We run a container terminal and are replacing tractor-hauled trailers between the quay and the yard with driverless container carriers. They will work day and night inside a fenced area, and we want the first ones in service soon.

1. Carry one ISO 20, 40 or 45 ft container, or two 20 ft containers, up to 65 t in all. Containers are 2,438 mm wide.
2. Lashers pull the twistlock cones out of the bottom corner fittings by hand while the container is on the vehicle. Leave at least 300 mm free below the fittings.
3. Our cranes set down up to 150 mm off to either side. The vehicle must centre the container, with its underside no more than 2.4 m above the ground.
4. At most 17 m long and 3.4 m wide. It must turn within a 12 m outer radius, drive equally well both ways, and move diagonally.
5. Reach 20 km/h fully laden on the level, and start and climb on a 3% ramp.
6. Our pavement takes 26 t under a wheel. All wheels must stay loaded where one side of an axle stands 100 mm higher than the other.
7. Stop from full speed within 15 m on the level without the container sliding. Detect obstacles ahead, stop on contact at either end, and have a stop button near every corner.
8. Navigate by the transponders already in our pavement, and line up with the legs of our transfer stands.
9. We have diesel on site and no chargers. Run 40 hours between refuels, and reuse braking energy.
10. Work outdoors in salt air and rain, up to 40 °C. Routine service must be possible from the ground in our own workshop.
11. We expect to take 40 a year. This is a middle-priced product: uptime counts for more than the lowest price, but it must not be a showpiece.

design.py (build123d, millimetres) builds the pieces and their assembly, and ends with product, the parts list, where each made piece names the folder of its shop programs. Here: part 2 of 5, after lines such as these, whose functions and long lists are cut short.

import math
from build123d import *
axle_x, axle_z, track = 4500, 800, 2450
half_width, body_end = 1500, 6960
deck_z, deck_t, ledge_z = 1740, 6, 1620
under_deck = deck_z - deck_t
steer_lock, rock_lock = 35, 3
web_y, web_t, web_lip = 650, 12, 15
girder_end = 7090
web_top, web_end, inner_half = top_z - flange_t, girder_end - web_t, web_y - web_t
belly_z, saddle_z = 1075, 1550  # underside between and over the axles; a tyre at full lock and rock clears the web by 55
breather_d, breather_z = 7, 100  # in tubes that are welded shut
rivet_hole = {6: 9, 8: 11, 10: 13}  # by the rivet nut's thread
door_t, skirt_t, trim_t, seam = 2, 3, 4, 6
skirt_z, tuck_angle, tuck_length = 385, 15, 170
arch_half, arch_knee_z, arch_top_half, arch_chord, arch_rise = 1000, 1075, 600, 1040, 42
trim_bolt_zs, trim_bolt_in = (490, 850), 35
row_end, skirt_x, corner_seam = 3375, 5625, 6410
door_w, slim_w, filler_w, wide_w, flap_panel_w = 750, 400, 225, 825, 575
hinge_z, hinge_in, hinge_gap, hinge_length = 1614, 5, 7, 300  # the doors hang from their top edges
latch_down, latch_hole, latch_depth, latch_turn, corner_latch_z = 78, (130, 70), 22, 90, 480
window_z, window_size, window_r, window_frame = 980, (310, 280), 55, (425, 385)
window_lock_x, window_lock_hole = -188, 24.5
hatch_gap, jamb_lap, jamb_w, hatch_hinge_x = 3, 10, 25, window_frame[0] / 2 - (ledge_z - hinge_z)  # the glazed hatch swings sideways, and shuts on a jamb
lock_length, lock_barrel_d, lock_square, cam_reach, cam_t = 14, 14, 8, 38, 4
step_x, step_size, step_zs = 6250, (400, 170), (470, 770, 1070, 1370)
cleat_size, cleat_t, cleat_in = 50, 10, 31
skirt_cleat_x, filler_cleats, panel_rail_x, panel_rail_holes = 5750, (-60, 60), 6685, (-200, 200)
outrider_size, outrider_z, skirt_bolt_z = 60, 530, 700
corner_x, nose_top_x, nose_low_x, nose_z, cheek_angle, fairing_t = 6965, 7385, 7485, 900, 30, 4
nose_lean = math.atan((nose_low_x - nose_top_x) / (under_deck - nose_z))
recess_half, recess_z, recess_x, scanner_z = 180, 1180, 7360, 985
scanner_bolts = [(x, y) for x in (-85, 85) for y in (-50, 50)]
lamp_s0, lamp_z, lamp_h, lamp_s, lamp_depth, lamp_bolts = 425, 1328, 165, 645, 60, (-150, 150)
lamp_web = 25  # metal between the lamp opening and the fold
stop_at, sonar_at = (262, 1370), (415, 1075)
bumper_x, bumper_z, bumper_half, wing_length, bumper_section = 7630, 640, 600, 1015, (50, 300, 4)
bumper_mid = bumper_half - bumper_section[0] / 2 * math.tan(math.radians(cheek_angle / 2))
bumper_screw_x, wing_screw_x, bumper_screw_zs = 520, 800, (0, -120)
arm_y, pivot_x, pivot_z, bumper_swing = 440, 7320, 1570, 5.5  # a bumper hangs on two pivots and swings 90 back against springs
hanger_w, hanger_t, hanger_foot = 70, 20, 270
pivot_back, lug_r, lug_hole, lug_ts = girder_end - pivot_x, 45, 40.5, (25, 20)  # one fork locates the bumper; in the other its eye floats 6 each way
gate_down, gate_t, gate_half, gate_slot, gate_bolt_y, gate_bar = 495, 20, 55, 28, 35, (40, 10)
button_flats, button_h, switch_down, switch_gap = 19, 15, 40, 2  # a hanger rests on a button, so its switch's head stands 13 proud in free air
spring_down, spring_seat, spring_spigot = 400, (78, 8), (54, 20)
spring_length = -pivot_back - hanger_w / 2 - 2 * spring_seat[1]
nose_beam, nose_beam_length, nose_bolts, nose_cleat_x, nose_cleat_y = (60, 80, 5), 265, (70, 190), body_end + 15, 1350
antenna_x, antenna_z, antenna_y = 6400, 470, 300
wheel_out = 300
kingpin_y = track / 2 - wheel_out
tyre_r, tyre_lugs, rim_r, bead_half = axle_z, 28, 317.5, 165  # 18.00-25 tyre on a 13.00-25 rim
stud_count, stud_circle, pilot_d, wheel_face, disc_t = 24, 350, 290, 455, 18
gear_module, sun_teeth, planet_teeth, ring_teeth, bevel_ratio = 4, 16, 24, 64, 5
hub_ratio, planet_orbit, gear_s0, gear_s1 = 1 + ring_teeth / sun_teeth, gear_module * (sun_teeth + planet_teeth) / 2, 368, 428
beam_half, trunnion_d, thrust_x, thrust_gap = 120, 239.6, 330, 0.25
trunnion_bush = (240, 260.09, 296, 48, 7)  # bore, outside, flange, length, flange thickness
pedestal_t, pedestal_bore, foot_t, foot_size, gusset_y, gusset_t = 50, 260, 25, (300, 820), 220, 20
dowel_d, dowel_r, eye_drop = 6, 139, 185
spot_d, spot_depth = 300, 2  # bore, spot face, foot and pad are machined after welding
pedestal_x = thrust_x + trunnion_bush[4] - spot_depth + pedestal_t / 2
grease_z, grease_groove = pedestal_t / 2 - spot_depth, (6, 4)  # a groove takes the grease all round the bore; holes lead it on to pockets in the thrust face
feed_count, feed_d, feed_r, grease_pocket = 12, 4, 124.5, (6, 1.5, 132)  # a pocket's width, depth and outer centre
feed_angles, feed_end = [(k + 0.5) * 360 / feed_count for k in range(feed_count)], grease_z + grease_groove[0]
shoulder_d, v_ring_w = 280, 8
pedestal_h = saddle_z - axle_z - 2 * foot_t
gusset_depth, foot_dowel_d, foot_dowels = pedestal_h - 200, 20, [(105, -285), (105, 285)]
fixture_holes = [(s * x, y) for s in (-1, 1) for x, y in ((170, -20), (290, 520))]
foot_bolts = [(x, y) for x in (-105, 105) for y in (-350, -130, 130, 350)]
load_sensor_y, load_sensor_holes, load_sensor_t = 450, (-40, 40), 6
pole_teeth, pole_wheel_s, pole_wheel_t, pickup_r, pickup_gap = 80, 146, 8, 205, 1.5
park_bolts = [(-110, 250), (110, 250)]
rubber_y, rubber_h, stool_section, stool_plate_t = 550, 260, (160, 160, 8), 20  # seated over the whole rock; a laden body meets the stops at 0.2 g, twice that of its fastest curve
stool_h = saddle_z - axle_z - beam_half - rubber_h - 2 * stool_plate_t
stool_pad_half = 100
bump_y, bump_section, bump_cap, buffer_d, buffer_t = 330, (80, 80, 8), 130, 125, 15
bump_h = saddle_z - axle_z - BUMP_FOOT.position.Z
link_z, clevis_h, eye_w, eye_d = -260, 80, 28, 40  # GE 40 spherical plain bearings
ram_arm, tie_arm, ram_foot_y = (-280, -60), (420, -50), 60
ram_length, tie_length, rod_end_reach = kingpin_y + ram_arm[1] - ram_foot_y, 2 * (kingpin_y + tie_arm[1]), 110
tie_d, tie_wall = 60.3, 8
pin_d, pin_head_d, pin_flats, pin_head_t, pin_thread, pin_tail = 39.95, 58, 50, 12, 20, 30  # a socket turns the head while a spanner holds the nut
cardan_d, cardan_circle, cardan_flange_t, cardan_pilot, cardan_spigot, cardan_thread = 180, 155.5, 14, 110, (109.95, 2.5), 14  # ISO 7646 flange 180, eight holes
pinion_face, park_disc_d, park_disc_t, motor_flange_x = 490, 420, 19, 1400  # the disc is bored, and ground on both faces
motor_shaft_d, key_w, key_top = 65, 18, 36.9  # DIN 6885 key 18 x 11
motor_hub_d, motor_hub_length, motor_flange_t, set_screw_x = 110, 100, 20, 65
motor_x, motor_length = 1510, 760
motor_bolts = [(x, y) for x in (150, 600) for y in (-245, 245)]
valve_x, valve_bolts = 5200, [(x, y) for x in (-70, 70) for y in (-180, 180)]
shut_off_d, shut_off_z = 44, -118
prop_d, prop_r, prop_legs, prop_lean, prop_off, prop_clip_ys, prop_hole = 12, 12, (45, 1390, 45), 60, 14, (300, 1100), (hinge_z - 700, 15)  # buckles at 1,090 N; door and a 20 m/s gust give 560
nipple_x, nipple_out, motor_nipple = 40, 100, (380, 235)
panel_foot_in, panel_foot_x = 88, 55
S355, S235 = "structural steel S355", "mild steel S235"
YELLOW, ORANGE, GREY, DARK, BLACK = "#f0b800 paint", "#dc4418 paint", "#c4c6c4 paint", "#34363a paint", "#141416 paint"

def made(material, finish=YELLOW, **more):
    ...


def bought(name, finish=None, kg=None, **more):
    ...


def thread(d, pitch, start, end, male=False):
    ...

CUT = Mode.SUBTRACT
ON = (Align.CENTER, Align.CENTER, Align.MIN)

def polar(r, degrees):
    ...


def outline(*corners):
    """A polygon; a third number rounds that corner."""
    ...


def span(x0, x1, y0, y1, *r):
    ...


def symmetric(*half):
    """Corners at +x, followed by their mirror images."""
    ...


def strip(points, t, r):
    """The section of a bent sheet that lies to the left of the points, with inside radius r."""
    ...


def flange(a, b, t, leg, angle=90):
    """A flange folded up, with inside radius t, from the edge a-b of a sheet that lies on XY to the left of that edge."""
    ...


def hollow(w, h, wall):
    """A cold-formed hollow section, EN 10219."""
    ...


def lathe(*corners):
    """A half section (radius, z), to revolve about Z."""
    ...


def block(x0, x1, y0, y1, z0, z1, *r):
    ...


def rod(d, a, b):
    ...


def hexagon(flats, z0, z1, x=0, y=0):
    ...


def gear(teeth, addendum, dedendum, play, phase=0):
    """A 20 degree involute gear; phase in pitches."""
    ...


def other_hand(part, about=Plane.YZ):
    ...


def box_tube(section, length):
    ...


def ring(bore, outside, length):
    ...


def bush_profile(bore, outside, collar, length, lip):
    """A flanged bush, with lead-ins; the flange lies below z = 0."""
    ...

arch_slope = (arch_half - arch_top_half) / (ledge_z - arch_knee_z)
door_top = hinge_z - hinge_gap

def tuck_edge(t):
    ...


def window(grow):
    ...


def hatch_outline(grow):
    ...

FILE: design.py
@made(S235)
def make_panel_foot():  # bolted from under the floor
    with BuildPart() as p:
        with BuildSketch():
            add(outline((-25, 0), (25, 0), (25, 105, 8), (-25, 105, 8)))
            with Locations((0, panel_foot_in - door_t)):
                Circle(rivet_hole[8] / 2, mode=CUT)
        extrude(amount=trim_t)
    return p.part


@made(S235)
def make_flap_strike():
    with BuildPart() as p:
        with BuildSketch():
            add(span(-30, 30, -95, 25, 8))
            Circle(12, mode=CUT)
        extrude(amount=trim_t)
    return p.part


@bought("door catch magnet 12 N in a threaded pot M24 x 1.5", "zinc steel", 0.06, threads=[thread(24, 1.5, (0, 0, 0), (0, 0, 18), male=True)])
def make_flap_magnet():  # it lets go at 33 N on the pull
    with BuildPart() as p:
        Cylinder(12, 18, align=ON)
    return p.part


@made(S235)
def make_window_frame():
    """The leaf of the operator's hatch, flush in its door."""
    w, h = (size / 2 - hatch_gap for size in window_frame)
    with BuildPart() as p:
        with BuildSketch():
            add(span(-w, hatch_hinge_x - hinge_gap, -h, h, 6))
            add(window(0), mode=CUT)
            with Locations((window_lock_x, 0)):
                Circle(window_lock_hole / 2, mode=CUT)
        extrude(amount=door_t)
    return p.part


@made(S235)
def make_window_jamb():  # stiffens the opening, stops the hatch and takes the lock's cam
    w, h = window_frame[0] / 2, window_frame[1] / 2 - jamb_lap
    with BuildPart() as p:
        with BuildSketch():
            add(hatch_outline(jamb_w))
            add(span(jamb_lap - w, w, -h, h, 8), mode=CUT)
            with Locations((window_lock_x, 0)):
                Circle(21, mode=CUT)
        extrude(amount=trim_t)
    return p.part


pane_gap = 8


@made("PC", "clear")
def make_window_pane():
    with BuildPart() as p:
        extrude(window(-pane_gap), amount=door_t, both=True)
    return p.part


@bought("EPDM glazing profile for a 2 mm panel and a 4 mm pane", "black rubber", 0.3, material="rubber EPDM")
def make_window_gasket():
    with BuildPart() as p:
        extrude(window(10) - window(-pane_gap - 6), amount=7, both=True)
        extrude(window(12) - window(0), amount=door_t / 2, both=True, mode=CUT)
        extrude(window(-pane_gap), amount=door_t, both=True, mode=CUT)
    return p.part


@made(S235)
def make_corner_door():
    flat, low = (corner_seam - skirt_x - seam) / 2 - 2 * door_t, skirt_z + 2 * door_t
    over_sill = outrider_z + outrider_size
    with BuildPart() as p:
        with BuildSketch():
            add(span(-flat, flat, low, door_top))
            with Locations((0, corner_latch_z)):
                RectangleRounded(*latch_hole, 12, mode=CUT)
        extrude(amount=door_t)
        add(flange((1 - flat, low), (flat - 1, low), door_t, 20))
        add(flange((flat, over_sill), (flat, door_top - 10), door_t, 25))
        add(flange((-flat, door_top - 10), (-flat, over_sill), door_t, 25))
        add(flange((flat, low + 1), (flat, over_sill - 4), door_t, 20))
        add(flange((-flat, over_sill - 4), (-flat, low + 1), door_t, 20))
        add(rod(prop_d + 1, (-door_w, *prop_hole), (door_w, *prop_hole)), mode=CUT)
    return p.part


def skirt(x0, x1, cleats, edge_holes, openings=(), far_leg=cleat_size):
    """A pan that is bolted up to its cleats, and through its upright flanges."""
    a, b, low, top = x0 + 2 * skirt_t, x1 - 2 * skirt_t, skirt_z + 2 * skirt_t, ledge_z - 2 * skirt_t
    with BuildPart() as p:
        with BuildSketch():
            add(span(a, b, low, top))
            for opening in openings:
                add(opening, mode=CUT)
        extrude(amount=skirt_t)
        for start, end in (((a + 1, low), (b - 1, low)), ((b - 1, top), (a + 1, top)), ((a, top - 1), (a, low + 1))):
            add(flange(start, end, skirt_t, cleat_size))
        add(flange((b, low + 1), (b, top - 1), skirt_t, far_leg))
        for x in cleats:
            add(rod(9, (x, top, cleat_in), (x, ledge_z, cleat_in)), mode=CUT)
        for x, z in edge_holes:
            add(rod(9, (x - 5, z, cleat_in), (x + 5, z, cleat_in)), mode=CUT)
    return p.part


@made(S235)
def make_step_skirt():
    w, h = step_size[0] / 2, step_size[1]
    steps = [outline((-w, z - 8, 6), (w, z - 8, 6), (w, z + h, 60), (-w, z + h, 60)) for z in step_zs]
    cleats = [skirt_cleat_x - step_x, *(panel_rail_x + x - step_x for x in panel_rail_holes)]
    return skirt(skirt_x - step_x, body_end - step_x, cleats, [(skirt_x - step_x, skirt_bolt_z), (body_end - step_x, outrider_z)], steps)


@made(S235)
def make_corner_panel():
    return skirt(0, body_end - corner_seam, [body_end - panel_rail_x + x for x in panel_rail_holes], [(0, outrider_z)], far_leg=21)


@made(S235)
def make_step_tread():
    w, teeth = step_size[0] / 2 + 10, 9
    with BuildPart() as p:
        with BuildSketch():
            add(span(-w, w, -35, 8))
            with Locations((0, 16)), GridLocations(step_size[0] / teeth, 0, teeth, 1):
                Circle(19, mode=CUT)
        extrude(amount=trim_t)
        add(flange((-w, -35), (w, -35), trim_t, 90))
    return p.part


def arch_trim(width, tucked):
    """The panel beside a wheel: the arch's edge at x = 0, the wheel toward -x."""
    edge, low, top = 3 * trim_t, tuck_edge(trim_t) if tucked else skirt_z, ledge_z - 4
    with BuildPart() as p:
        with BuildSketch():
            add(outline((edge, low), (width, low), (width, top), (-arch_slope * (top - arch_knee_z), top), (0, arch_knee_z), (edge, arch_knee_z - 12)))
        extrude(amount=trim_t)
        add(flange((edge, arch_knee_z - 25), (edge, low + 20), trim_t, 55))
        if tucked:
            add(flange((edge, low), (width, low), trim_t, tuck_length, tuck_angle))
        for z in trim_bolt_zs:
            add(rod(rivet_hole[8], (0, z, trim_bolt_in), (edge, z, trim_bolt_in)), mode=CUT)
    return p.part


@made(S235)
def make_left_end_trim():
    return arch_trim(skirt_x - axle_x - arch_half - 3, False)


@made(S235)
def make_right_end_trim():
    return other_hand(make_left_end_trim())


@made(S235)
def make_left_bay_trim():
    return arch_trim(axle_x - arch_half - row_end - 3, True)


@made(S235)
def make_right_bay_trim():
    return other_hand(make_left_bay_trim())


HINGE = "weld-on steel hinge 300 mm with 6 mm stainless pin"


@bought(HINGE, YELLOW, 0.15, material=S235)
def make_hinge_pin():
    half = hinge_length / 2
    with BuildPart() as p:
        add(rod(6, (-half, 0, 0), (half, 0, 0)))
        for x in (-half, half - 60):
            add(block(x, x + 60, -5, ledge_z - hinge_z, -4, 5))
    return p.part


@bought(HINGE, YELLOW, 0.2, material=S235)
def make_hinge_leaf():
    half = hinge_length / 2 - 60.2
    with BuildPart() as p:
        add(rod(10, (-half, 0, 0), (half, 0, 0)))
        add(block(-half, half, -40, 0, door_t - hinge_in, 0))
        add(rod(6.1, (-half, 0, 0), (half, 0, 0)), mode=CUT)
    return p.part


LATCH_UNIT = "recessed stainless quarter-turn T-handle latch with detent and clamp bracket"


@bought(LATCH_UNIT, "stainless steel", 0.3, material="stainless steel 304")
def make_latch_dish():
    w, h = latch_hole[0] / 2 - 0.3, latch_hole[1] / 2 - 0.3
    with BuildPart() as p:
        add(block(-w - 14, w + 14, -h - 12, h + 12, -3, 0, 20))
        add(block(-w, w, -h, h, 0, latch_depth, 12))
        add(block(3 - w, w - 3, 3 - h, h - 3, -3, latch_depth - 6, 10), mode=CUT)
        Hole(6.05)
    return p.part


@bought(LATCH_UNIT, "black plastic", 0.1, material="stainless steel 304")
def make_latch_handle():
    with BuildPart() as p:
        add(rod(12, (0, 0, 0), (0, 0, 37)))
        add(rod(44, (0, 0, 6), (0, 0, latch_depth - 6.1)))
        add(rod(20, (0, 0, -4), (0, 0, 6)))
        add(block(-52, 52, -10, 10, -10, -3.5, 8))
        add(block(-10, 10, -10, 34, latch_depth + 10.1, 37, 4))
    return p.part


@bought("flush pull with clamp bracket, 26 x 84", "stainless steel", 0.08)
def make_flap_pull():
    with BuildPart() as p:
        add(block(-18, 18, -48, 48, -3, 0, 6))
        add(block(-12.7, 12.7, -41.7, 41.7, 0, 16, 3))
        add(block(-10, 10, -36, 10, -3, 13, 3), mode=CUT)
    return p.part


# ---------------------------------------------------------------- fairings
def cheek_y(x):
    """How far from the middle a cheek lies at x."""
    return half_width - (x - corner_x) / math.tan(math.radians(cheek_angle))


def nose_x(z):
    return nose_low_x - (z - nose_z) * math.tan(nose_lean)


def cheek(side, along=0, z=0):
    """A place on a cheek of fairing B, so far from the corner: y up, z outward."""
    c, s = polar(1, cheek_angle)
    return Plane((corner_x + along * s, side * (half_width - along * c), z), x_dir=(-side * s, c, 0), z_dir=(c, side * s, 0)).location


def lamp_corners(grow=0):
    """The lamp opening in the cheek at +y, about the lamp's middle; its inner end follows the fold."""
    h = lamp_h / 2 + grow
    fold = [lamp_s + lamp_web - grow - (nose_x(lamp_z + z) - corner_x) / math.sin(math.radians(cheek_angle)) for z in (h, -h)]
    return [(lamp_s - lamp_s0 + grow, -h), (lamp_s - lamp_s0 + grow, h), (fold[0], h), (fold[1], -h)]


FAIRING = Pos(corner_x, 0, nose_z)


@made(S235)
def make_fairing():
    own = FAIRING.inverse()
    nose = Plane((nose_low_x - corner_x, 0, 0), x_dir=(0, 1, 0), z_dir=(math.cos(nose_lean), 0, math.sin(nose_lean)))
    with BuildPart() as form:
        with BuildSketch():
            Polygon((0, -half_width), (half_width * math.tan(math.radians(cheek_angle)), 0), (0, half_width), align=None)
        extrude(amount=under_deck - nose_z)
        split(bisect_by=nose, keep=Keep.BOTTOM)
        fillet([e for e in form.edges() if e.center().X > 1 and abs((e % 0).Z) > 0.5], 2 * fairing_t)
    with BuildPart() as p:
        add(Solid.thicken(Shell([f for f in form.faces() if f.normal_at().X > 0.5]), -fairing_t))
        with BuildSketch(nose):
            RectangleRounded(2 * recess_half, 2 * (recess_z - nose_z), 4)
        extrude(amount=-2 * fairing_t, mode=CUT)
        for side in (-1, 1):
            with BuildSketch(Plane(own * cheek(side, lamp_s, lamp_z))):
                add(outline(*[(side * x, y, 4) for x, y in lamp_corners()]))
            with BuildSketch(Plane(own * cheek(side, *stop_at))):
                Circle(11.25)  # IEC 60947-5-1 mounting hole
            with BuildSketch(Plane(own * cheek(side, *sonar_at))):
                Circle(12)
            extrude(amount=-2 * fairing_t, mode=CUT)
    return p.part


nose_holes = [(girder_end + x, s * arm_y) for s in (-1, 1) for x in nose_bolts] + [(nose_cleat_x, s * nose_cleat_y) for s in (-1, 1)]


@made(S235)
def make_fairing_top():
    half = [(nose_top_x, cheek_y(nose_top_x)), (corner_x, half_width), (body_end + 1, half_width), (body_end + 1, web_y + 2), (girder_end + 2, web_y + 2)]
    with BuildPart() as p:
        with BuildSketch(), Locations((-corner_x, 0)):
            add(outline(*half, *((x, -y) for x, y in reversed(half))))
            with Locations(*nose_holes):
                Circle(4.5, mode=CUT)
        extrude(amount=deck_t)
    return p.part


@made(S235)
def make_scanner_box():
    flat, top = recess_half - skirt_t, recess_z - nose_z - skirt_t
    depth = nose_low_x - recess_x - fairing_t / math.cos(nose_lean)
    with BuildPart() as p:
        with BuildSketch():
            add(span(-flat, flat, 0, top))
            with Locations((0, scanner_z - nose_z)):
                Circle(15, mode=CUT)
                with Locations(*scanner_bolts):
                    Circle(rivet_hole[6] / 2, mode=CUT)
        extrude(amount=skirt_t)
        add(flange((flat, 0), (flat, top - 1), skirt_t, depth + 1))
        add(flange((-flat, top - 1), (-flat, 0), skirt_t, depth + 1))
        split(bisect_by=Plane((0, 0, depth), z_dir=(0, math.sin(nose_lean), math.cos(nose_lean))), keep=Keep.BOTTOM)
        add(flange((flat - 1, top), (1 - flat, top), skirt_t, depth - (top + 2 * skirt_t) * math.tan(nose_lean)))
    return p.part


@made(S235)
def make_left_lamp_box():
    corners = [Vector(c) for c in lamp_corners(-2)]
    with BuildPart() as p:
        with BuildSketch():
            add(outline(*lamp_corners(-2)))
            Circle(15, mode=CUT)
            with Locations(*[(x, 0) for x in lamp_bolts]):
                Circle(3.3, mode=CUT)
        extrude(amount=skirt_t)
        for a, b, relief in zip(corners, corners[1:] + corners[:1], (1, 1, 16, 1)):
            add(flange(a + (b - a).normalized(), b - (b - a).normalized() * relief, skirt_t, lamp_depth - fairing_t))
    return p.part


@made(S235)
def make_right_lamp_box():
    return other_hand(make_left_lamp_box())


LAMP = "LED lamp cluster 24 V 12 W, clear, red and amber"
lens_pitch = 135


@bought(LAMP, "black plastic", 0.9, threads=[thread(6, 1, (x, 0, 0), (x, 0, 12)) for x in lamp_bolts])
def make_lamp_housing():
    with BuildPart() as p:
        add(block(-208, 208, -76, 76, 0, 48, 10))
        for x in lamp_bolts:
            add(rod(6, (x, 0, 0), (x, 0, 14)), mode=CUT)
    return p.part


def lens():
    with BuildPart() as p:
        add(block(-61, 61, -67, 67, 0, 20, 10))
        chamfer(p.edges().group_by(Axis.Z)[-1], 5)
        with Locations((0, 0, 20)), GridLocations(16, 0, 7, 1):
            Box(3, 108, 3, mode=CUT)
    return p.part


@bought(LAMP, "#d8d4c8 plastic", 0.1)
def make_clear_lens():
    return lens()


@bought(LAMP, "#e01820 plastic", 0.1)
def make_red_lens():
    return lens()


@bought(LAMP, "#f07800 plastic", 0.1)
def make_amber_lens():
    return lens()


STOP = "emergency stop button 22 mm, two break contacts 24 V 4 A, with shroud"


@bought(STOP, "#e8b400 plastic", 0.12, threads=[thread(22, 1.5, (0, 0, 0), (0, 0, -40), male=True)])
def make_stop_shroud():
    with BuildPart() as p:
        add(block(-36, 36, -38, 38, 0, 4, 6))
        with BuildSketch():
            Circle(34)
            Circle(31, mode=CUT)
            add(span(-40, 40, -40, -15), mode=CUT)
        extrude(amount=60)
        add(rod(22, (0, 0, -40), (0, 0, 25)))
    return p.part


@bought(STOP, "#e02828 plastic", 0.03)
def make_stop_button():
    with BuildPart() as p:
        revolve(lathe((0, 25), (12, 25), (12, 38), (22, 38), (22, 54, 10), (0, 54)), Axis.Z)
    return p.part


@bought("lock nut M22 x 1.5", "zinc steel", 0.02, threads=[thread(22, 1.5, (0, 0, 0), (0, 0, 6))])
def make_stop_nut():
    return nut(22, 30, 6)


SENSOR_THREAD = [thread(24, 1.5, (0, 0, 0), (0, 0, -30), male=True)]


def sensor_head(d, height):
    with BuildPart() as p:
        revolve(lathe((0, -30), (12, -30), (12, 0), (d / 2, 0), (d / 2, height, 2), (0, height)), Axis.Z)
    return p.part


SONAR = "ultrasonic obstacle sensor 24 V 1 W, 6 m, M24 x 1.5"


@bought(SONAR, "black plastic", 0.15, threads=SENSOR_THREAD)
def make_ultrasonic_head():
    return sensor_head(58, 8)


@bought(SONAR, "white plastic", 0.02)
def make_ultrasonic_face():
    with BuildPart() as p:
        add(rod(32, (0, 0, 8), (0, 0, 11)))
    return p.part


@bought("optical sensor for the transfer stand's legs 24 V 1 W, M24 x 1.5", "black plastic", 0.2, threads=SENSOR_THREAD)
def make_stand_sensor():
    return sensor_head(68, 6)


@bought("optical container position sensor 24 V 1 W, IP68, M24 x 1.5", "black plastic", 0.2, threads=SENSOR_THREAD)
def make_container_sensor():
    return sensor_head(68, 6)


@bought("retroreflector 85 mm for the transfer stand's light barrier, M24 x 1.5", "#c8a890 plastic", 0.08, threads=SENSOR_THREAD)
def make_reflector():
    return sensor_head(85, 8)


LOCK = "quarter-turn cylinder cam lock M24 x 1.5, with detent"
cam_z = -lock_length - 0.1 - cam_t


@bought(LOCK, "chrome", 0.06, threads=[thread(24, 1.5, (0, 0, 0), (0, 0, -lock_length), male=True)])
def make_window_lock():
    with BuildPart() as p:
        revolve(lathe((0, -lock_length), (12, -lock_length), (12, 0), (16, 0), (16, 5, 2), (0, 5)), Axis.Z)
        Hole(lock_barrel_d / 2 + 0.05)
    return p.part


@bought(LOCK, "chrome", 0.04, threads=[thread(6, 1, (0, 0, cam_z + 0.3), (0, 0, cam_z + 11))])
def make_lock_barrel():
    half = lock_square / 2
    with BuildPart() as p:
        revolve(lathe((0, cam_z + cam_t), (lock_barrel_d / 2, cam_z + cam_t), (lock_barrel_d / 2, 5.1), (12, 5.1), (12, 16, 2), (0, 16)), Axis.Z)
        add(block(-half, half, -half, half, cam_z + 0.3, 0))
        add([rod(6, (0, 0, cam_z), (0, 0, cam_z + 12)), block(-1, 1, -5, 5, 4, 16)], mode=CUT)
    return p.part


@bought("cranked cam 38 mm with 8 mm square hole", "zinc steel", 0.03)
def make_lock_cam():
    half, nose = lock_square / 2 + 0.03, -door_t - trim_t - 0.1
    with BuildPart() as p:
        extrude(Plane.XZ * strip([(11, cam_z + cam_t), (-19, cam_z + cam_t), (-24, nose), (-cam_reach, nose)], cam_t, 1), amount=9, both=True)
        add(block(-half, half, -half, half, cam_z, 0), mode=CUT)
    return p.part


@bought("stainless weld-on pad eye 20 x 45", "stainless steel", 0.03, material="stainless steel 304")
def make_tag_eye():  # for the lock-out tag of a battery bay
    with BuildPart() as p:
        add([block(-10, 10, -22.5, 22.5, -3, 0, 8), rod(15, (-2.5, 0, -8), (2.5, 0, -8))])
        add(rod(8, (-2.5, 0, -8), (2.5, 0, -8)), mode=CUT)
    return p.part


@bought("low-profile WLAN aerial, M24 x 1.5", "white plastic", 0.2, threads=SENSOR_THREAD)
def make_radio_aerial():
    return sensor_head(110, 12)


SCANNER = "laser obstacle scanner 24 V 20 W, 30 m, on an aiming mount"


@bought(SCANNER, "aluminium", 6)
def make_scanner():
    with BuildPart() as p:
        add(block(-100, 100, -68, 68, 0, 6, 12))
        add(block(-55, 55, -55, 55, 6, 100, 14))
        add(block(-72, 72, -62, 62, 100, 145, 18))
        add(block(-48, 48, -40, 40, 118, 145, 12), mode=CUT)
        add(rod(56, (0, -70, 110), (0, 100, 110)))
        add(rod(40, (0, 100, 110), (0, 135, 110)))
        add(rod(20, (-70, 85, 110), (125, 85, 110)))
        add(rod(12, (80, 85, 110), (80, 135, 110)))
        with Locations(*scanner_bolts):
            Hole(3.3)
    return p.part


@bought(SCANNER, "black plastic", 0.03)
def make_scanner_knob():
    with BuildPart() as p:
        revolve(lathe((0, 0), (9, 0), (17, 8, 4), (17, 22, 7), (0, 22)), Axis.Z)
    return p.part


# ---------------------------------------------------------------- bumpers: sections along x, the face toward +y
def bumper_length(x0, x1, both_mitred, screws):
    with BuildPart() as p:
        extrude(Plane.YZ.offset(x0 - 20) * hollow(*bumper_section), amount=x1 - x0 + 20 + 20 * both_mitred)
        split(bisect_by=Plane((x0, 0, 0), z_dir=(*polar(1, cheek_angle / 2), 0)), keep=Keep.TOP)
        if both_mitred:
            split(bisect_by=Plane((x1, 0, 0), z_dir=(*polar(1, -cheek_angle / 2), 0)), keep=Keep.BOTTOM)
        with BuildSketch(Plane.XZ), Locations(*[(x, z) for x in screws for z in bumper_screw_zs]):
            Circle(rivet_hole[8] / 2)
        extrude(amount=-bumper_section[0], mode=CUT)
    return p.part


@made(S235)
def make_bumper_beam():
    return bumper_length(-bumper_mid, bumper_mid, True, (-bumper_screw_x, bumper_screw_x))


@made(S235)
def make_left_bumper_wing():
    return bumper_length(0, wing_length, False, (wing_screw_x,))


@made(S235)
def make_right_bumper_wing():
    return other_hand(make_left_bumper_wing())


@made(S235)
def make_bumper_cap():
    with BuildPart() as p:
        with BuildSketch(Plane.YZ):
            RectangleRounded(*bumper_section[:2], 2 * bumper_section[2])
        extrude(amount=trim_t / 2, both=True)
    return p.part


@made(S235)
def make_nose_beam():
    with BuildPart() as p:
        extrude(Plane.YZ * hollow(*nose_beam), amount=nose_beam_length)
        with BuildSketch(), Locations(*[(x, 0) for x in nose_bolts]):
            Circle(rivet_hole[8] / 2)
        extrude(amount=nose_beam[1], mode=CUT)
    return p.part


@made(S355)
def make_bumper_hanger():
    half, reach = hanger_w / 2, bumper_x - bumper_section[0] - pivot_x
    top = bumper_z - pivot_z + hanger_foot / 2
    with BuildPart() as p:
        with BuildSketch(Plane.XZ):
            add(outline((-half, -rod_end_reach), (half, -rod_end_reach), (half, top, 30), (reach, top), (reach, top - hanger_foot), (reach - 30, top - hanger_foot), (-half, top - hanger_w, 60)))
        extrude(amount=hanger_t / 2, both=True)
    return p.part


def pivot_lug(t):
    with BuildPart() as p:
        with BuildSketch(Plane.XZ):
            add(outline((pivot_back, -lug_r), (lug_r, -lug_r, 40), (lug_r, lug_r, 40), (pivot_back, lug_r)))
            Circle(lug_hole / 2, mode=CUT)
        extrude(amount=t / 2, both=True)
    return p.part


@made(S355)
def make_locating_lug():
    return pivot_lug(lug_ts[0])


@made(S355)
def make_floating_lug():
    return pivot_lug(lug_ts[1])


gate_hole_depth, gate_end = 20, hanger_w / 2 + button_h


@made(S355)
def make_hanger_gate():
    """Its slot takes a hanger's side loads, and ends the swing."""
    swing = math.radians(bumper_swing)
    slot_end = round(hanger_w / 2 / math.cos(swing) + (gate_down + gate_t / 2) * math.tan(swing), 1)
    with BuildPart() as p:
        with BuildSketch():
            add(outline((pivot_back, -90), (gate_end, -gate_half), (gate_end, gate_half), (pivot_back, 90)))
            add(span(-slot_end, hanger_w, -gate_slot / 2, gate_slot / 2, 3), mode=CUT)
        extrude(amount=gate_t / 2, both=True)
        with Locations(Plane.YZ.offset(gate_end)), Locations((-gate_bolt_y, 0), (gate_bolt_y, 0)):
            Hole(5, gate_hole_depth)
    return p.part


@made(S355)
def make_gate_bar():
    half = gate_bar[0] / 2
    with BuildPart() as p:
        with BuildSketch():
            add(outline(*symmetric((half, -switch_down - half, 8), (gate_half, -half, 8), (gate_half, half, 8))))
            Circle(5, mode=CUT)
            with Locations((0, -switch_down)):
                Circle(6, mode=CUT)
            with Locations((-gate_bolt_y, 0), (gate_bolt_y, 0)):
                Circle(5.5, mode=CUT)
        extrude(amount=gate_bar[1])
    return p.part


@bought("hardened hexagon rest button 15 high with M10 stud", "zinc steel", 0.04, threads=[thread(10, 1.5, (0, 0, 0), (0, 0, -10), male=True)])
def make_gate_button():
    return bolt(10, 10, button_flats, button_h)


spring_seat_h = spring_seat[1] + spring_spigot[1]
spring_seat_profile = [(spring_seat[0] / 2, spring_seat[1]), (spring_spigot[0] / 2, spring_seat[1]), (spring_spigot[0] / 2, spring_seat_h - 12), (spring_spigot[0] / 2 - 3, spring_seat_h)]


@made(S235)
def make_spring_seat():
    with BuildPart() as p:
        revolve(lathe((0, 0), (spring_seat[0] / 2, 0), *spring_seat_profile, (0, spring_seat_h)), Axis.Z)
    return p.part


# 900 N each keep a bumper out with 620 N m, against 400 of a 20 m/s gust at full speed and 140 of rated traction; it yields to 670 N on its face
spring_wire, spring_d, spring_coils, spring_free = 8, 72, 11, 252


@made("stainless steel 304", "stainless steel")
def make_bumper_spring():
    return ring(spring_d - 2 * spring_wire, spring_d, spring_length)


@bought("non-flush inductive safety switch M12 x 1, 4 mm, two outputs, 24 V 0.5 W", "nickel", 0.04, threads=[thread(12, 1, (0, 0, 0), (0, 0, 40), male=True)])
def make_bumper_switch():
    collar = button_h - switch_gap + gate_bar[1]
    with BuildPart() as p:
        Cylinder(6, 50, align=ON)
        add(hexagon(17, collar, collar + 4))
    return p.part


antenna_bolts = (-150, 150)


@made(S235)
def make_antenna_hanger():
    with BuildPart() as p:
        with BuildSketch(Plane.XZ):
            add(strip(symmetric((-350, belly_z - antenna_z), (-350, 0)), deck_t, 2 * deck_t))
        extrude(amount=40, both=True)
        with Locations(*[(x, 0) for x in antenna_bolts]):
            Hole(5.5)
    return p.part


antenna_holes = [(x, y) for y in (-antenna_y, antenna_y) for x in antenna_bolts]


@bought("transponder positioning antenna 24 V 15 W, CAN", "dark grey plastic", 32, threads=[thread(10, 1.5, (x, y, 0), (x, y, -18)) for x, y in antenna_holes])
def make_transponder_antenna():
    with BuildPart() as p:
        add(block(-230, 230, -560, 560, -70, 0, 30))
        with Locations(*antenna_holes):
            Hole(5, 20)
    return p.part


# ---------------------------------------------------------------- axles: from the axle's centre, +x toward its motor
AXLE = "steering drive axle 50 t, 25:1, with bevel gearbox, differential, planetary hubs, disc brakes, wheel pickups and steering encoder"
cardan_holes = [polar(cardan_circle / 2, 45 * (k + 0.5)) for k in range(8)]
yoke_h, yoke_r, yoke_gap, kingpin_d, knuckle_h, knuckle_s = 190, 105, 80, 80, 325, (100, 130)
yoke_length = 240  # its root leaves the rubber spring room to lean and bulge
half_shaft_seal, half_seal_s, sun_shaft_seal = (50.06, 72, 10), -122, (54.06, 70, 10)  # lip seals keep the oil in the housing and the hubs
caliper_angle = 35  # two calipers share each disc, above and below their hose's port
kingpin_race, thrust_race = (140, 46), (160, 200, 31)
bowl_d, bowl_half, bowl_lip, bowl_r, bowl_angle = 570, 184, -25, yoke_r + 5, 40  # a knuckle's bowl wraps the yoke, and clears it at full lock
hub_bearing_ss, pinion_bearing_xs, case_bearing_y = (162, 256), (235, 350), 112


def clevis(x, y):
    """What a steering pin and its eye take out of a lug."""
    return [rod(eye_d, (x, y, link_z - clevis_h), (x, y, link_z + clevis_h / 2)), rod(190, (x, y, link_z - eye_w / 2 - 0.1), (x, y, link_z + eye_w / 2 + 0.1))]


load_sensor_ys = [s * load_sensor_y + y for s in (-1, 1) for y in load_sensor_holes]


@bought(AXLE, DARK, 810, material="cast steel", threads=[*(thread(20, 2.5, (0, y, beam_half), (0, y, beam_half - 35)) for y in (-rubber_y, rubber_y)),
                                                         *(thread(8, 1.25, (0, y, -beam_half), (0, y, 13 - beam_half)) for y in load_sensor_ys)])
def make_axle_housing():
    seat_y, seat_r = kingpin_y + half_seal_s, half_shaft_seal[1] / 2
    neck = [(kingpin_y, seat_r), (seat_y, seat_r), (seat_y, seat_r - 3), (seat_y - 10, seat_r - 3), (seat_y - 40, 65)]
    with BuildPart() as p:
        extrude(Plane.XZ * span(-beam_half, beam_half, -beam_half, beam_half, 20), amount=kingpin_y - 200, both=True)
        revolve(outline(*[(r, y, *f) for y, r, *f in symmetric((235, 0), (235, 110), (130, 250, 60))]), Axis.Y)
        add([rod(d, (short - thrust_x, 0, 0), (thrust_x - short, 0, 0)) for d, short in ((296, v_ring_w), (shoulder_d, thrust_gap))])
        revolve(outline(*symmetric((400, 0), (400, trunnion_d / 2 - 3), (397, trunnion_d / 2))), Axis.X)
        add(block(ram_arm[0] - 48, -100, -ram_foot_y - 48, ram_foot_y + 48, link_z - clevis_h / 2, link_z + clevis_h / 2, 45))
        add(block(-200, -100, -90, 90, link_z, -160))
        for s in (-1, 1):
            y = s * kingpin_y
            add(block(-yoke_r, yoke_r, y - s * yoke_length, y, -yoke_h, yoke_h))
            add(rod(2 * yoke_r, (0, y, -yoke_h), (0, y, yoke_h)))
            extrude(Plane.YZ * span(y - s * 110, y + s * 200, -yoke_gap, yoke_gap, 50), amount=beam_half, both=True, mode=CUT)
            add(clevis(ram_arm[0], s * ram_foot_y), mode=CUT)
            for up in (-1, 1):
                add(rod(kingpin_race[0], (0, y, up * (yoke_h - kingpin_race[1])), (0, y, up * yoke_h)), mode=CUT)
        revolve(outline(*[(r, y) for y, r in symmetric((kingpin_y, 0), *neck, (150, 65), (150, 85), (105, 85), (105, 222))]), Axis.Y, mode=CUT)
        add(rod(125, (0, 0, 0), (400, 0, 0)), mode=CUT)
        with Locations((0, -rubber_y, beam_half), (0, rubber_y, beam_half)):
            Hole(10, 38)
        add([rod(8, (0, y, -beam_half), (0, y, 15 - beam_half)) for y in load_sensor_ys], mode=CUT)
    return p.part

@bought(AXLE, DARK, 220, material="cast steel")
def make_right_knuckle():
    """A bowl whose two cheeks carry a wheel's moment from ear to ear: 145 MPa under the 228 kN of a laden wheel."""
    s0, s1 = knuckle_s
    c, s = polar(1, bowl_angle)
    mouth = (bowl_r - bowl_lip * s) / c
    with BuildPart() as p:
        with BuildSketch():
            add(outline(*symmetric((bowl_half - 4, bowl_lip, 15), (bowl_half, s0))))
        extrude(amount=knuckle_h, both=True)
        add(rod(bowl_d, (0, bowl_lip, 0), (0, s0, 0)), mode=Mode.INTERSECT)
        add(rod(bowl_d, (0, s0, 0), (0, s1, 0)))
        with BuildSketch():
            add(outline((-mouth, bowl_lip), (mouth, bowl_lip), (0, bowl_r / s, bowl_r)))
        extrude(amount=yoke_h + 0.1, both=True, mode=CUT)
        for up in (-1, 1):
            revolve(lathe(*[(r, up * z) for r, z in ((0, yoke_h + 0.1), (114, yoke_h + 0.1), (114, 230), (98, knuckle_h), (0, knuckle_h))]), Axis.Z)
            extrude(Plane.YZ * outline((0, up * (yoke_h + 0.1)), (s0, up * (yoke_h + 0.1)), (s0, up * 265), (0, up * (knuckle_h - 5))), amount=90, both=True)
        with BuildSketch(Plane.XY.offset(link_z)):
            (rx, ry), (tx, ty) = ram_arm, tie_arm
            add(outline((rx - 48, ry - 48, 42), (0, -70), (tx + 48, ty - 48, 42), (tx + 48, ty + 44, 42), (0, 70), (rx - 48, ry + 44, 42)))
        extrude(amount=clevis_h / 2, both=True)
        add([*clevis(*ram_arm), *clevis(*tie_arm)], mode=CUT)
        add(rod(170, (0, s0, 0), (0, s1, 0)), mode=CUT)
        with Locations((0, 0, -yoke_h - thrust_race[2])):
            add(ring(*thrust_race), mode=CUT)
        add(rod(18, (pickup_r, s0, 0), (pickup_r, s1, 0)), mode=CUT)
        Hole(kingpin_d / 2)
    return p.part


@bought(AXLE, DARK, 220, material="cast steel")
def make_left_knuckle():
    return other_hand(make_right_knuckle(), Plane.XZ)


kingpin_cap, dog_size, encoder_z = 18, (24, 5, 8), knuckle_h + 60


@bought(AXLE, "blackened steel", 9.5)
def make_kingpin():
    with BuildPart() as p:
        extrude(outline(*((*polar(115, a), 25) for a in (30, 150, 270))), amount=kingpin_cap)
        add(rod(kingpin_d, (0, 0, 0), (0, 0, yoke_h + 1 - kingpin_race[1] - knuckle_h)))
        add([hexagon(24, kingpin_cap, kingpin_cap + 10, *polar(66, a)) for a in (30, 150, 270)])
        with Locations((0, 0, kingpin_cap - dog_size[2])):
            Box(*dog_size, align=ON, mode=CUT)
    return p.part


def taper_bearing(bore, outside, width):
    b, o = bore / 2, outside / 2
    cone, cup = b + (o - b) / 3, o - (o - b) / 4
    with BuildPart() as p:
        revolve(lathe((b, 0), (cone, 0), (cone, 3), (cup, 3), (cup, 0), (o, 0), (o, width), (cup, width), (cup, width - 3), (cone, width - 3), (cone, width), (b, width)), Axis.Z)
    return p.part


@bought(AXLE, "steel", 2.9)
def make_kingpin_bearing():
    return taper_bearing(kingpin_d + 0.06, *kingpin_race)  # ISO 355 33216: C0 about 380 kN, against 205 of a laden wheel's moment


@bought(AXLE, "steel", 2)
def make_thrust_bearing():
    return ring(*thrust_race)  # ISO 104 81132: C0 about 1,000 kN, against the 228 of a laden wheel


@bought(AXLE, "steel", 19)
def make_hub_bearing():
    return taper_bearing(200.06, 310, 70)  # ISO 355 32040: C about 750 kN and C0 1,370, against 196 running straight and 430 at 0.2 g


@bought(AXLE, "steel", 1.6)
def make_pinion_bearing():
    return taper_bearing(70.06, 125, 33)  # ISO 355 32214


@bought(AXLE, "steel", 3)
def make_case_bearing():
    return taper_bearing(110.06, 170, 38)  # ISO 355 32022


@bought(AXLE, "black rubber", 0.5)
def make_hub_seal():
    return ring(230.06, 310, 14)


@bought(AXLE, "black rubber", 0.2)
def make_pinion_seal():
    return ring(80.06, 125, 12)


@bought(AXLE, "black rubber", 0.04)
def make_half_shaft_seal():
    return ring(*half_shaft_seal)


@bought(AXLE, "black rubber", 0.03)
def make_sun_shaft_seal():
    return ring(*sun_shaft_seal)


@bought(AXLE, "steel", 56)
def make_spindle():
    s1 = knuckle_s[1]
    with BuildPart() as p:
        revolve(lathe((35, s1), (140, s1), (140, 142), (115, 142), (115, 161.9), (100, 161.9), (100, 365), (27.03, 365), (27.03, 325), (35, 325)), Axis.Z)
    return p.part


@bought(AXLE, "blackened steel", 1.4)
def make_spindle_nut():
    with BuildPart() as p:
        add(ring(200, 236, 17))
        with PolarLocations(118, 8):
            Box(14, 14, 17, align=ON, mode=CUT)
    return p.part


@bought(AXLE, "steel", 26)
def make_ring_gear():
    with BuildPart() as p:
        revolve(lathe((100, 326.1), (118, 326.1), (118, 330), (155, 330), (155, gear_s1), (140, gear_s1), (120, gear_s1), (120, gear_s0), (137, gear_s0), (137, 348), (100, 348)), Axis.Z)
        extrude(Pos(0, 0, gear_s0) * gear(ring_teeth, 1.25, 0.7, -0.3, 0.5), amount=gear_s1 - gear_s0, mode=CUT)
    return p.part


@bought(AXLE, "steel", 2.8)
def make_planet_gear():
    with BuildPart() as p:
        extrude(gear(planet_teeth, 1, 1.25, 0.2, 0.5), amount=gear_s1 - gear_s0)
        Hole(20.03)
    return p.part


@bought(AXLE, "steel", 13)
def make_sun_shaft():
    with BuildPart() as p:
        Sphere(72)
        add(rod(54, (0, 0, 0), (0, 0, gear_s0)))
        extrude(Pos(0, 0, 365.1) * gear(sun_teeth, 1, 1.25, 0.2), amount=434.9 - 365.1)
        Sphere(52, mode=CUT)
        revolve(lathe((0, 0), (0, -90), (90, -90), (90, -25)), Axis.Z, mode=CUT)
    return p.part


@bought(AXLE, "steel", 19)
def make_half_shaft():
    """From the ball of the constant-velocity joint to the side gear."""
    with BuildPart() as p:
        Sphere(51)
        with Locations((0, 0, -kingpin_y)):
            add(Solid.revolve(lathe((0, 40), (39, 40), (61, 62), (61, 69.9), (25, 69.9), (25, 150.1), (32, 150.1), (32, 160), (25, 160), (25, kingpin_y), (0, kingpin_y)), 360, Axis.Z))
    return p.part


@bought(AXLE, "steel", 60)
def make_differential():
    """Case, crown wheel, cross pin and two bevel pinions, about Z."""
    with BuildPart() as p:
        revolve(lathe((25.03, -150), (55, -150), (55, -111.9), (64, -111.9), (105, -90), (205, -90), (205, -205 / bevel_ratio - 0.8), (135, -135 / bevel_ratio - 0.8), (105, -45),
                      (105, 85), (64, 111.9), (55, 111.9), (55, 150), (25.03, 150), (25.03, 70), (72, 70), (72, -70), (25.03, -70)), Axis.Z)
        add(rod(90, (0, -110, 15), (0, 110, 15)), mode=CUT)
        revolve(outline(*symmetric((80, 0), (80, 14), (58, 14), (58, 40), (52, 50), (41, 40), (41, 14))), Axis.X)
    return p.part


@bought(AXLE, "steel", 14, threads=[thread(cardan_thread, 2, (x, y, pinion_face), (x, y, pinion_face - 20)) for x, y in cardan_holes])
def make_pinion():
    face, pilot, tip = pinion_face, cardan_spigot[0] / 2, pinion_face + park_disc_t + cardan_spigot[1]
    with BuildPart() as p:
        revolve(lathe((0, 135), (135 / bevel_ratio, 135), (205 / bevel_ratio, 205), (41, 234.9), (35, 234.9), (35, 383.1), (40, 383.1), (40, face - 20), (cardan_d / 2, face - 20),
                      (cardan_d / 2, face), (pilot, face), (pilot, tip - 0.5), (pilot - 0.5, tip), (0, tip)), Axis.Z)
        with Locations((0, 0, face)), Locations(*cardan_holes):
            Hole(cardan_thread / 2)
    return p.part


@bought(AXLE, DARK, 90)
def make_hub():
    with BuildPart() as p:
        revolve(lathe((155, 144), (180, 144), (180, 214), (186, 214), (186, 270), (200, 300), (200, 435), (160, 435), (160, 328), (155, 328), (155, 256), (144, 256), (144, 232), (155, 232)), Axis.Z)
    return p.part


studs = [polar(stud_circle / 2, (k + 0.5) * 360 / stud_count) for k in range(stud_count)]
planets = [polar(planet_orbit, a) for a in range(0, 360, 90)]


@bought(AXLE, "#626466 paint", 48, threads=[thread(20, 2.5, (x, y, wheel_face + 10), (x, y, wheel_face + 42), male=True) for x, y in studs])
def make_planet_carrier():
    face, r = wheel_face, pilot_d / 2 - 0.1
    with BuildPart() as p:
        revolve(lathe((0, 435), (200, 435), (200, face), (r, face), (r, face + 50, 8), (128, face + 50), (124, face + 44), (52, face + 44), (48, face + 52), (0, face + 52)), Axis.Z)
        add([rod(20, (x, y, face), (x, y, face + 42)) for x, y in studs])
        for x, y in planets:
            add([rod(40, (x, y, gear_s0 - 2), (x, y, 435)), rod(56, (x, y, gear_s0 - 2), (x, y, gear_s0 - 0.1)), rod(56, (x, y, gear_s1 + 0.1), (x, y, 435))])
        add(hexagon(22, face + 44, face + 52, -85, 0))
    return p.part


@bought(AXLE, "cast iron", 17)
def make_brake_disc():
    return ring(360, 500, 24)


@bought(AXLE, "#8c2a20 paint", 16)
def make_brake_caliper():
    with BuildPart() as p:
        extrude(Pos(0, 0, knuckle_s[1]) * outline((-190, -120, 15), (-255, -120, 20), (-285, 0, 150), (-255, 120, 20), (-190, 120, 15)), amount=130)
        add([rod(510, (0, 0, 189.5), (0, 0, 214.5)), rod(2 * pickup_r + 30, (0, 0, pole_wheel_s - 4), (0, 0, pole_wheel_s + pole_wheel_t + 4))], mode=CUT)
    return p.part


@bought(AXLE, "zinc steel", 1.9)
def make_pole_wheel():
    """Shrunk on the hub; a tooth passes the pickup for every 63 mm of travel."""
    with BuildPart() as p:
        with BuildSketch():
            Circle(pickup_r + 10)
            Circle(180, mode=CUT)
            with PolarLocations(pickup_r + 10, pole_teeth, 180 / pole_teeth):
                Rectangle(40, 8, mode=CUT)
        extrude(amount=pole_wheel_t)
    return p.part


@bought(AXLE, "nickel", 0.15)
def make_wheel_pickup():
    with BuildPart() as p:
        add([rod(18, (0, 0, 80), (0, 0, pole_wheel_s - pickup_gap)), hexagon(24, 92, knuckle_s[0])])
    return p.part


@bought(AXLE, "#2858a0 paint", 3)
def make_steering_encoder():
    with BuildPart() as p:
        extrude(Plane.YZ * strip([(-230, yoke_h), (-150, yoke_h), (-150, encoder_z), (30, encoder_z)], 8, 8), amount=30, both=True)
        add(rod(58, (0, 0, encoder_z + 8), (0, 0, encoder_z + 65)))
        add(rod(12.06, (0, 0, encoder_z), (0, 0, encoder_z + 40.1)), mode=CUT)
    return p.part


@bought(AXLE, "stainless steel", 0.12)
def make_encoder_shaft():
    """With its bellows coupling, whose dog is tight in the slot of the kingpin's cap."""
    folds = [(13 - 3 * (k % 2), 8 + 2 * k) for k in range(9)]
    top = encoder_z + 40 - knuckle_h - kingpin_cap
    with BuildPart() as p:
        revolve(lathe((0, 0), (13, 0), *folds, (13, 34), (6, 34), (6, top), (0, top)), Axis.Z)
        with Locations((0, 0, -dog_size[2])):
            Box(*dog_size, align=ON)
    return p.part


WHEEL = "port tyre 18.00-25 40 PR on a five-piece rim 13.00-25"


@bought(WHEEL, "black rubber", 430, material="rubber NR")
def make_tyre():
    outer = [(bead_half, rim_r), (bead_half, 398), (205, 408), (240, 480, 120), (247, 528), (253, 535), (248, 542), (250, 660, 200), (232, 778, 22), (130, tyre_r, 200)]
    inner = [(135, rim_r), (135, 410), (205, 500, 120), (205, 720, 110)]
    with BuildPart() as p:
        revolve(lathe(*[(r, w, *f) for w, r, *f in symmetric(*outer) + symmetric(*inner)[::-1]]), Axis.Z)
        groove = Solid.extrude(Plane.XZ.offset(-80) * outline((820, 25), (765, 45), (745, 205, 30), (675, 255), (820, 255)), (0, -160, 0))
        groove &= Solid.extrude(Plane.YZ.offset(660) * outline((-70, 20), (-40, 20), (15, 130), (30, 260), (-30, 260), (-25, 140)), (170, 0, 0))
        add([Rot(0, 0, (k + flip / 360) * 360 / tyre_lugs) * Rot(flip, 0, 0) * groove for k in range(tyre_lugs) for flip in (0, 180)], mode=CUT)
    return p.part


@bought(WHEEL, BLACK, 175, material=S355)
def make_rim():
    seat = wheel_face - wheel_out
    edge = [(185, 305), (185, 322), (196, 326), (196, 338), (182, 342), (182, 368, 10), (200, 386, 6), (198, 398, 4), (bead_half, 398), (bead_half, rim_r)]
    with BuildPart() as p:
        revolve(lathe(*[(r, w, *f) for w, r, *f in symmetric(*edge)]), Axis.Z)
        revolve(lathe((pilot_d / 2, seat), (212, seat, 20), (310, seat - 70), (310, seat - 70 + disc_t + 4), (218, seat + disc_t, 35), (pilot_d / 2, seat + disc_t)), Axis.Z)
        with Locations(*studs):
            Hole(11)
        add(rod(16, (60, -200, seat + 8), (60, -200, seat + 45)))
    return p.part


# ---------------------------------------------------------------- suspension and steering
def pedestal_blank():
    with BuildPart() as p:
        with BuildSketch():
            add(outline(*symmetric((160, -eye_drop, 150), (380, pedestal_h - 40, 40), (380, pedestal_h))))
            add(span(-150, 150, 330, 500, 50), mode=CUT)
            Circle(pedestal_bore / 2, mode=CUT)
            with Locations(*park_bolts):
                Circle(8, mode=CUT)
            with Locations(*fixture_holes):
                Circle(3.5, mode=CUT)
        extrude(amount=pedestal_t)
    return p.part


@made(S355)
def make_pedestal_plate():
    with BuildPart() as p:
        add(pedestal_blank())
        Cylinder(spot_d / 2, spot_depth, align=ON, mode=CUT)
        with Locations((0, dowel_r)):
            Hole(dowel_d / 2)
        with Locations((0, -eye_drop, pedestal_t / 2)):
            add([rod(5, (0, 0, 0), (0, eye_drop, 0)), rod(6, (0, 0, 0), (0, 10, 0))], mode=CUT)
    return p.part


def foot_plate(hole, dowel_hole, t=foot_t):
    with BuildPart() as p:
        with BuildSketch():
            RectangleRounded(*foot_size, 25)
            with Locations(*foot_bolts):
                Circle(hole / 2, mode=CUT)
            with Locations(*foot_dowels):
                Circle(dowel_hole / 2, mode=CUT)
        extrude(amount=t)
    return p.part


@made(S355)
def make_pedestal_foot():
    return foot_plate(22, foot_dowel_d + 0.1)


@made(S355, threads=[thread(20, 2.5, (x, y, 0), (x, y, foot_t)) for x, y in foot_bolts])
def make_pedestal_pad():
    return foot_plate(20, foot_dowel_d)


@made(S355)
def make_pedestal_gusset():
    with BuildPart() as p:
        with BuildSketch(Plane.XZ):
            add(outline((25, 0), (0, -25), (0, -gusset_depth), (25, -gusset_depth), (110, -25), (110, 0)))
        extrude(amount=gusset_t / 2, both=True)
    return p.part


@made("phosphor bronze", "bronze")
def make_trunnion_bush():
    (bore, *_, lip), (width, depth, reach) = trunnion_bush, grease_pocket
    with BuildPart() as p:
        revolve(lathe(*bush_profile(*trunnion_bush)), Axis.Z)
        with Locations((0, dowel_r)):
            Hole(dowel_d / 2 + 0.1)
        add(rod(7, (0, 0, grease_z), (0, -eye_drop, grease_z)), mode=CUT)
        with Locations((0, 0, grease_z)):
            Cylinder(bore / 2 + grease_groove[1], grease_groove[0], mode=CUT)
        with BuildSketch(Plane.XY.offset(-lip)), PolarLocations(bore / 2, feed_count, feed_angles[0]):
            SlotCenterToCenter(2 * reach - bore, width)
        extrude(amount=depth, mode=CUT)
        add([rod(feed_d, (*polar(feed_r, a), -lip), (*polar(feed_r, a), feed_end)) for a in feed_angles], mode=CUT)
    return p.part


def v_ring(shaft):
    """Stretched onto its shaft, with its lip pressed on the face at z = 0; spent grease lifts the lip."""
    r = shaft / 2 - 0.1
    with BuildPart() as p:
        revolve(lathe((r, v_ring_w), (r + 4.5, v_ring_w), (r + 4.5, 3.5), (r + 2, 3.5), (r + 6.5, 0.5), (r + 6.5, -0.2), (r + 5.5, -0.2), (r, 2.5)), Axis.Z)
    return p.part


@bought("V-ring seal VL-275", "black rubber", 0.03, material="rubber NBR")
def make_shoulder_seal():
    return v_ring(shoulder_d)


@bought("V-ring seal VL-250", "black rubber", 0.03, material="rubber NBR")
def make_trunnion_seal():
    return v_ring(trunnion_d)


@bought("ISO2338 6x16")
def make_bush_dowel():
    with BuildPart() as p:
        Cylinder(dowel_d / 2, 16, align=ON)
    return p.part


@bought("ISO2338 20x40")
def make_foot_dowel():
    with BuildPart() as p:
        Cylinder(foot_dowel_d / 2, 40, align=ON)
        chamfer(p.edges().filter_by(GeomType.CIRCLE), 2)
    return p.part


@bought("grease nipple DIN 71412 A, M6", "zinc steel", threads=[thread(6, 1, (0, 0, 0), (0, 0, -6), male=True)])
def make_grease_nipple():
    with BuildPart() as p:
        revolve(lathe((0, -6), (3, -6), (3, 3), (2, 5), (3.25, 8), (2, 10), (0, 10)), Axis.Z)
        add(hexagon(7, 0, 3))
    return p.part


@bought("progressive laminated rubber spring 220 x 290 free, ten layers, 120 kN at 260, 400 kN at 231, M20 stud", "black rubber", 14, material="rubber NR", threads=[thread(20, 2.5, (0, 0, 0), (0, 0, -30), male=True)])
def make_rubber_spring():
    layers = [(110 - 5 * (k % 2), rubber_h * k / 20) for k in range(21)]
    with BuildPart() as p:
        revolve(lathe((0, -30), (10, -30), (10, 0), *layers, (0, rubber_h)), Axis.Z)
    return p.part


@made(S355)
def make_spring_stool():
    return box_tube(stool_section, stool_h)


@made(S355)
def make_stool_pad():
    """Spreads a stool's load along the diaphragm above it, and is welded to the web's lip."""
    half, lip = stool_pad_half, inner_half - rubber_y
    with BuildPart() as p:
        with BuildSketch():
            add(outline(*symmetric((half, -half, 25), (half, lip))))
        extrude(amount=stool_plate_t)
    return p.part


@made(S355)
def make_spring_plate():
    with BuildPart() as p:
        with BuildSketch():
            RectangleRounded(230, 230, 25)
            Circle(9, mode=CUT)
        extrude(amount=stool_plate_t)
    return p.part


@made(S355)
def make_rock_stop():
    with BuildPart() as p:
        extrude(Pos(0, 0, bump_h) * hollow(*bump_section), amount=-bump_h - 10)
        split(bisect_by=Plane.XY.rotated((rock_lock, 0, 0)), keep=Keep.TOP)
    return p.part


@made(S355)
def make_rock_stop_cap():
    with BuildPart() as p:
        with BuildSketch():
            RectangleRounded(bump_cap, bump_cap, 20)
            Circle(10, mode=CUT)
        extrude(amount=stool_plate_t)
    return p.part


@bought("hard fabric-reinforced elastomer buffer pad 125 x 15, 400 kN, M20 stud", "black plastic", 0.5, threads=[thread(20, 2.5, (0, 0, 0), (0, 0, 20), male=True)])
def make_rock_buffer():
    with BuildPart() as p:
        revolve(lathe((0, -buffer_t), (buffer_d / 2, -buffer_t, 3), (buffer_d / 2, 0), (10, 0), (10, 20), (0, 20)), Axis.Z)
    return p.part


@bought("bolt-on strain transducer for axle load, 24 V 1 W, 4 to 20 mA, IP69K", "stainless steel", 0.3)
def make_load_sensor():  # full payload stretches the beam's underside by 0.027%
    return footed([(0, y) for y in load_sensor_holes], block(-15, 15, -25, 25, load_sensor_t, 24, 4), t=load_sensor_t, hole=8.4, rim=14)


RAM = "double-acting hydraulic steering cylinder 100/56 x 340, 160 bar"
ram_ports = (150, 540)


def eye(x=0):
    return rod(92, (x, 0, -eye_w / 2), (x, 0, eye_w / 2))


@bought(RAM, BLACK, 17)
def make_cylinder_barrel():
    with BuildPart() as p:
        add([eye(), block(0, 80, -30, 30, -eye_w / 2, eye_w / 2), rod(118, (75, 0, 0), (575, 0, 0))])
        add([rod(34, (x, 0, 0), (x, 0, 72)) for x in ram_ports])
        add([rod(100, (150, 0, 0), (535, 0, 0)), rod(56.06, (535, 0, 0), (575, 0, 0))], mode=CUT)
        Hole(eye_d / 2)
    return p.part


@bought(RAM, "chrome", 13)
def make_cylinder_rod():
    with BuildPart() as p:
        add([eye(ram_length), block(ram_length - 82, ram_length, -24, 24, -eye_w / 2, eye_w / 2), rod(56, (300, 0, 0), (ram_length - 80, 0, 0)), rod(99.94, (300, 0, 0), (345, 0, 0))])
        with Locations((ram_length, 0)):
            Hole(eye_d / 2)
    return p.part


@made(S355, DARK)
def make_tie_rod():
    with BuildPart() as p:
        add(ring(tie_d - 2 * tie_wall, tie_d, tie_length - 2 * rod_end_reach))
        add(rod(breather_d, (0, 0, breather_z), (tie_d, 0, breather_z)), mode=CUT)
    return p.part


@bought("weld-on rod end GK 40 with spherical plain bearing", DARK, 1.6, material=S355)
def make_rod_end():
    with BuildPart() as p:
        add([eye(), block(0, rod_end_reach - 15, -22, 22, -eye_w / 2, eye_w / 2), rod(tie_d, (rod_end_reach - 18, 0, 0), (rod_end_reach, 0, 0))])
        Hole(eye_d / 2)
    return p.part


pin_shank = clevis_h - 0.5
pin_relief = (16.2, 6)
pin_profile = [(pin_head_d / 2 - 1, -pin_head_t), (pin_head_d / 2, 1 - pin_head_t), (pin_head_d / 2, 0), (pin_d / 2, 0), (pin_d / 2, pin_shank - 1), (pin_d / 2 - 1, pin_shank),
               (pin_thread / 2, pin_shank), (pin_thread / 2, clevis_h + pin_tail - 2), (pin_thread / 2 - 2, clevis_h + pin_tail)]


@made("alloy steel 42CrMo4", "zinc steel", threads=[thread(pin_thread, 2.5, (0, 0, clevis_h + pin_tail), (0, 0, pin_shank + pin_relief[1]), male=True)])
def make_steering_pin():
    with BuildPart() as p:
        revolve(lathe((0, -pin_head_t), *pin_profile, (0, clevis_h + pin_tail)), Axis.Z)
        revolve(Plane.XZ * span(pin_relief[0] / 2, pin_thread / 2, pin_shank, pin_shank + pin_relief[1]), Axis.Z, mode=CUT)
        add(hexagon(pin_flats, -pin_head_t, clevis_h + pin_tail), mode=Mode.INTERSECT)
    return p.part


# ---------------------------------------------------------------- traction
MOTOR = "liquid-cooled traction motor 110 kW 400 V, 760 N m, 1830 rpm, with encoder and thermistors"
motor_foot_z = belly_z - axle_z - 2 * foot_t


@bought(MOTOR, "#3c5a78 paint", 380, material="cast iron")
def make_motor_stator():
    with BuildPart() as p:
        revolve(outline((0, 40.03), (0, 170, 25), (50, 200), (motor_length - 50, 200), (motor_length, 170, 25), (motor_length, 40.03), (motor_length - 60, 40.03), (motor_length - 60, 121), (60, 121), (60, 40.03)), Axis.X)
        revolve(span(70, motor_length - 70, 195, 208), Axis.X)
        add([rod(30, *((motor_nipple[0], s * y, 0) for y in (200, motor_nipple[1]))) for s in (-1, 1)])
        add(block(90, 660, -285, 285, motor_foot_z, motor_foot_z + foot_t, 20))
        add(block(110, 640, -125, 125, 150, motor_foot_z))
        add(block(410, 660, -110, 110, -335, -160, 15))
        with Locations(*[(x, y, motor_foot_z) for x, y in motor_bolts]):
            Hole(11, foot_t)
    return p.part


@bought(MOTOR, "steel", 140)
def make_motor_rotor():
    tip = motor_flange_x - motor_x + 2
    with BuildPart() as p:
        revolve(outline((tip, 0), (tip, motor_shaft_d / 2 - 1), (tip + 1, motor_shaft_d / 2 - 0.01), (-10, motor_shaft_d / 2 - 0.01), (-10, 40), (60.1, 40), (60.1, 120), (motor_length - 60.1, 120),
                        (motor_length - 60.1, 40), (motor_length - 1, 40), (motor_length - 1, 0)), Axis.X)
        add(block(tip + 5, -15, -key_w / 2 + 0.02, key_w / 2 - 0.02, 25, key_top - 0.4, 8))
    return p.part


@bought(MOTOR, "black plastic", 1)
def make_motor_encoder():
    with BuildPart() as p:
        add(rod(110, (0, 0, 0), (60, 0, 0)))
    return p.part


@made(S355)
def make_motor_pad():
    with BuildPart() as p:
        with BuildSketch():
            add(span(80, 670, -50, 50, 15))
            with Locations(*[(x, 0) for x, y in motor_bolts if y > 0]):
                Circle(10, mode=CUT)
        extrude(amount=foot_t)
    return p.part


spigot_profile = [(cardan_spigot[0] / 2 - 0.5, -cardan_spigot[1]), (cardan_spigot[0] / 2, 0.5 - cardan_spigot[1]), (cardan_spigot[0] / 2, 0)]
motor_flange_profile = [(cardan_d / 2 - 1, 0), (cardan_d / 2, 1), (cardan_d / 2, motor_flange_t), (motor_hub_d / 2, motor_flange_t), (motor_hub_d / 2, motor_hub_length - 1), (motor_hub_d / 2 - 1, motor_hub_length)]


@made("steel C45", "zinc steel")
def make_motor_flange():
    bore = motor_shaft_d / 2
    with BuildPart() as p:
        revolve(lathe((bore, -cardan_spigot[1]), *spigot_profile, *motor_flange_profile, (bore + 1, motor_hub_length), (bore, motor_hub_length - 1)), Axis.Z)
        add(block(0, key_top, -key_w / 2, key_w / 2, -cardan_spigot[1], motor_hub_length), mode=CUT)
        add(rod(10, (0, 0, set_screw_x), (motor_hub_d, 0, set_screw_x)), mode=CUT)
        with Locations(*cardan_holes):
            Hole(cardan_thread / 2)
    return p.part


cardan_length = motor_flange_x - pinion_face - park_disc_t


@bought("telescopic cardan shaft 4 kN m, 180 mm flanges", BLACK, 48)
def make_cardan_shaft():
    half = cardan_length / 2
    with BuildPart() as p:
        add([rod(cardan_d, (0, 0, -half), (0, 0, cardan_flange_t - half)), block(-56, 56, -28, 28, cardan_flange_t - half, 115 - half, 12), block(-28, 28, -56, 56, 60 - half, 170 - half, 12)])
        add([rod(40, (-60, 0, 88 - half), (60, 0, 88 - half)), rod(40, (0, -60, 88 - half), (0, 60, 88 - half)), rod(100, (0, 0, 160 - half), (0, 0, 0))])
        add(rod(cardan_pilot, (0, 0, -half), (0, 0, cardan_spigot[1] + 0.5 - half)), mode=CUT)
        mirror(about=Plane.XY)
        add(rod(116, (0, 0, 20), (0, 0, 240)))
        with Locations(*cardan_holes):
            Hole(cardan_thread / 2 + 0.25)
    return p.part


@made("steel C45", "steel")
def make_parking_disc():
    with BuildPart() as p:
        add(ring(cardan_pilot, park_disc_d, park_disc_t))
        with Locations(*cardan_holes):
            Hole(cardan_thread / 2 + 0.5)
    return p.part


@bought("floating, self-centring, spring-applied, hydraulically released parking brake caliper 2 kN m", "#8c2a20 paint", 22)
def make_parking_caliper():
    disc = pinion_face - pedestal_x - pedestal_t / 2
    with BuildPart() as p:
        add([block(-140, 140, 220, 285, 0, 20, 20), block(-75, 75, 150, 285, 20, disc + 55, 20), rod(110, (0, 215, disc + 55), (0, 215, disc + 125))])
        add(rod(park_disc_d + 12, (0, 0, disc - 1), (0, 0, disc + park_disc_t + 1)), mode=CUT)
        with Locations(*park_bolts):
            Hole(8.5)
    return p.part


@bought("proportional steering and brake valve block 24 V 100 W, with load-holding valves, a monitored steering shut-off valve that is shut without power, "
        "and a fail-safe valve that applies the wheel brakes through a load-dependent reducing valve with self-locking setting motor", "zinc steel", 50)
def make_valve_block():
    with BuildPart() as p:
        add([block(-100, 100, -205, 205, -6, 0, 15), block(-90, 90, -150, 150, -150, -6, 6)])
        add([rod(50, (90, y, -60), (180, y, -60)) for y in (-90, 0, 90)])
        add([rod(shut_off_d, (90, 0, shut_off_z), (170, 0, shut_off_z)), rod(56, (90, 90, shut_off_z), (210, 90, shut_off_z))])
        with Locations(*valve_bolts):
            Hole(5.5)
    return p.part
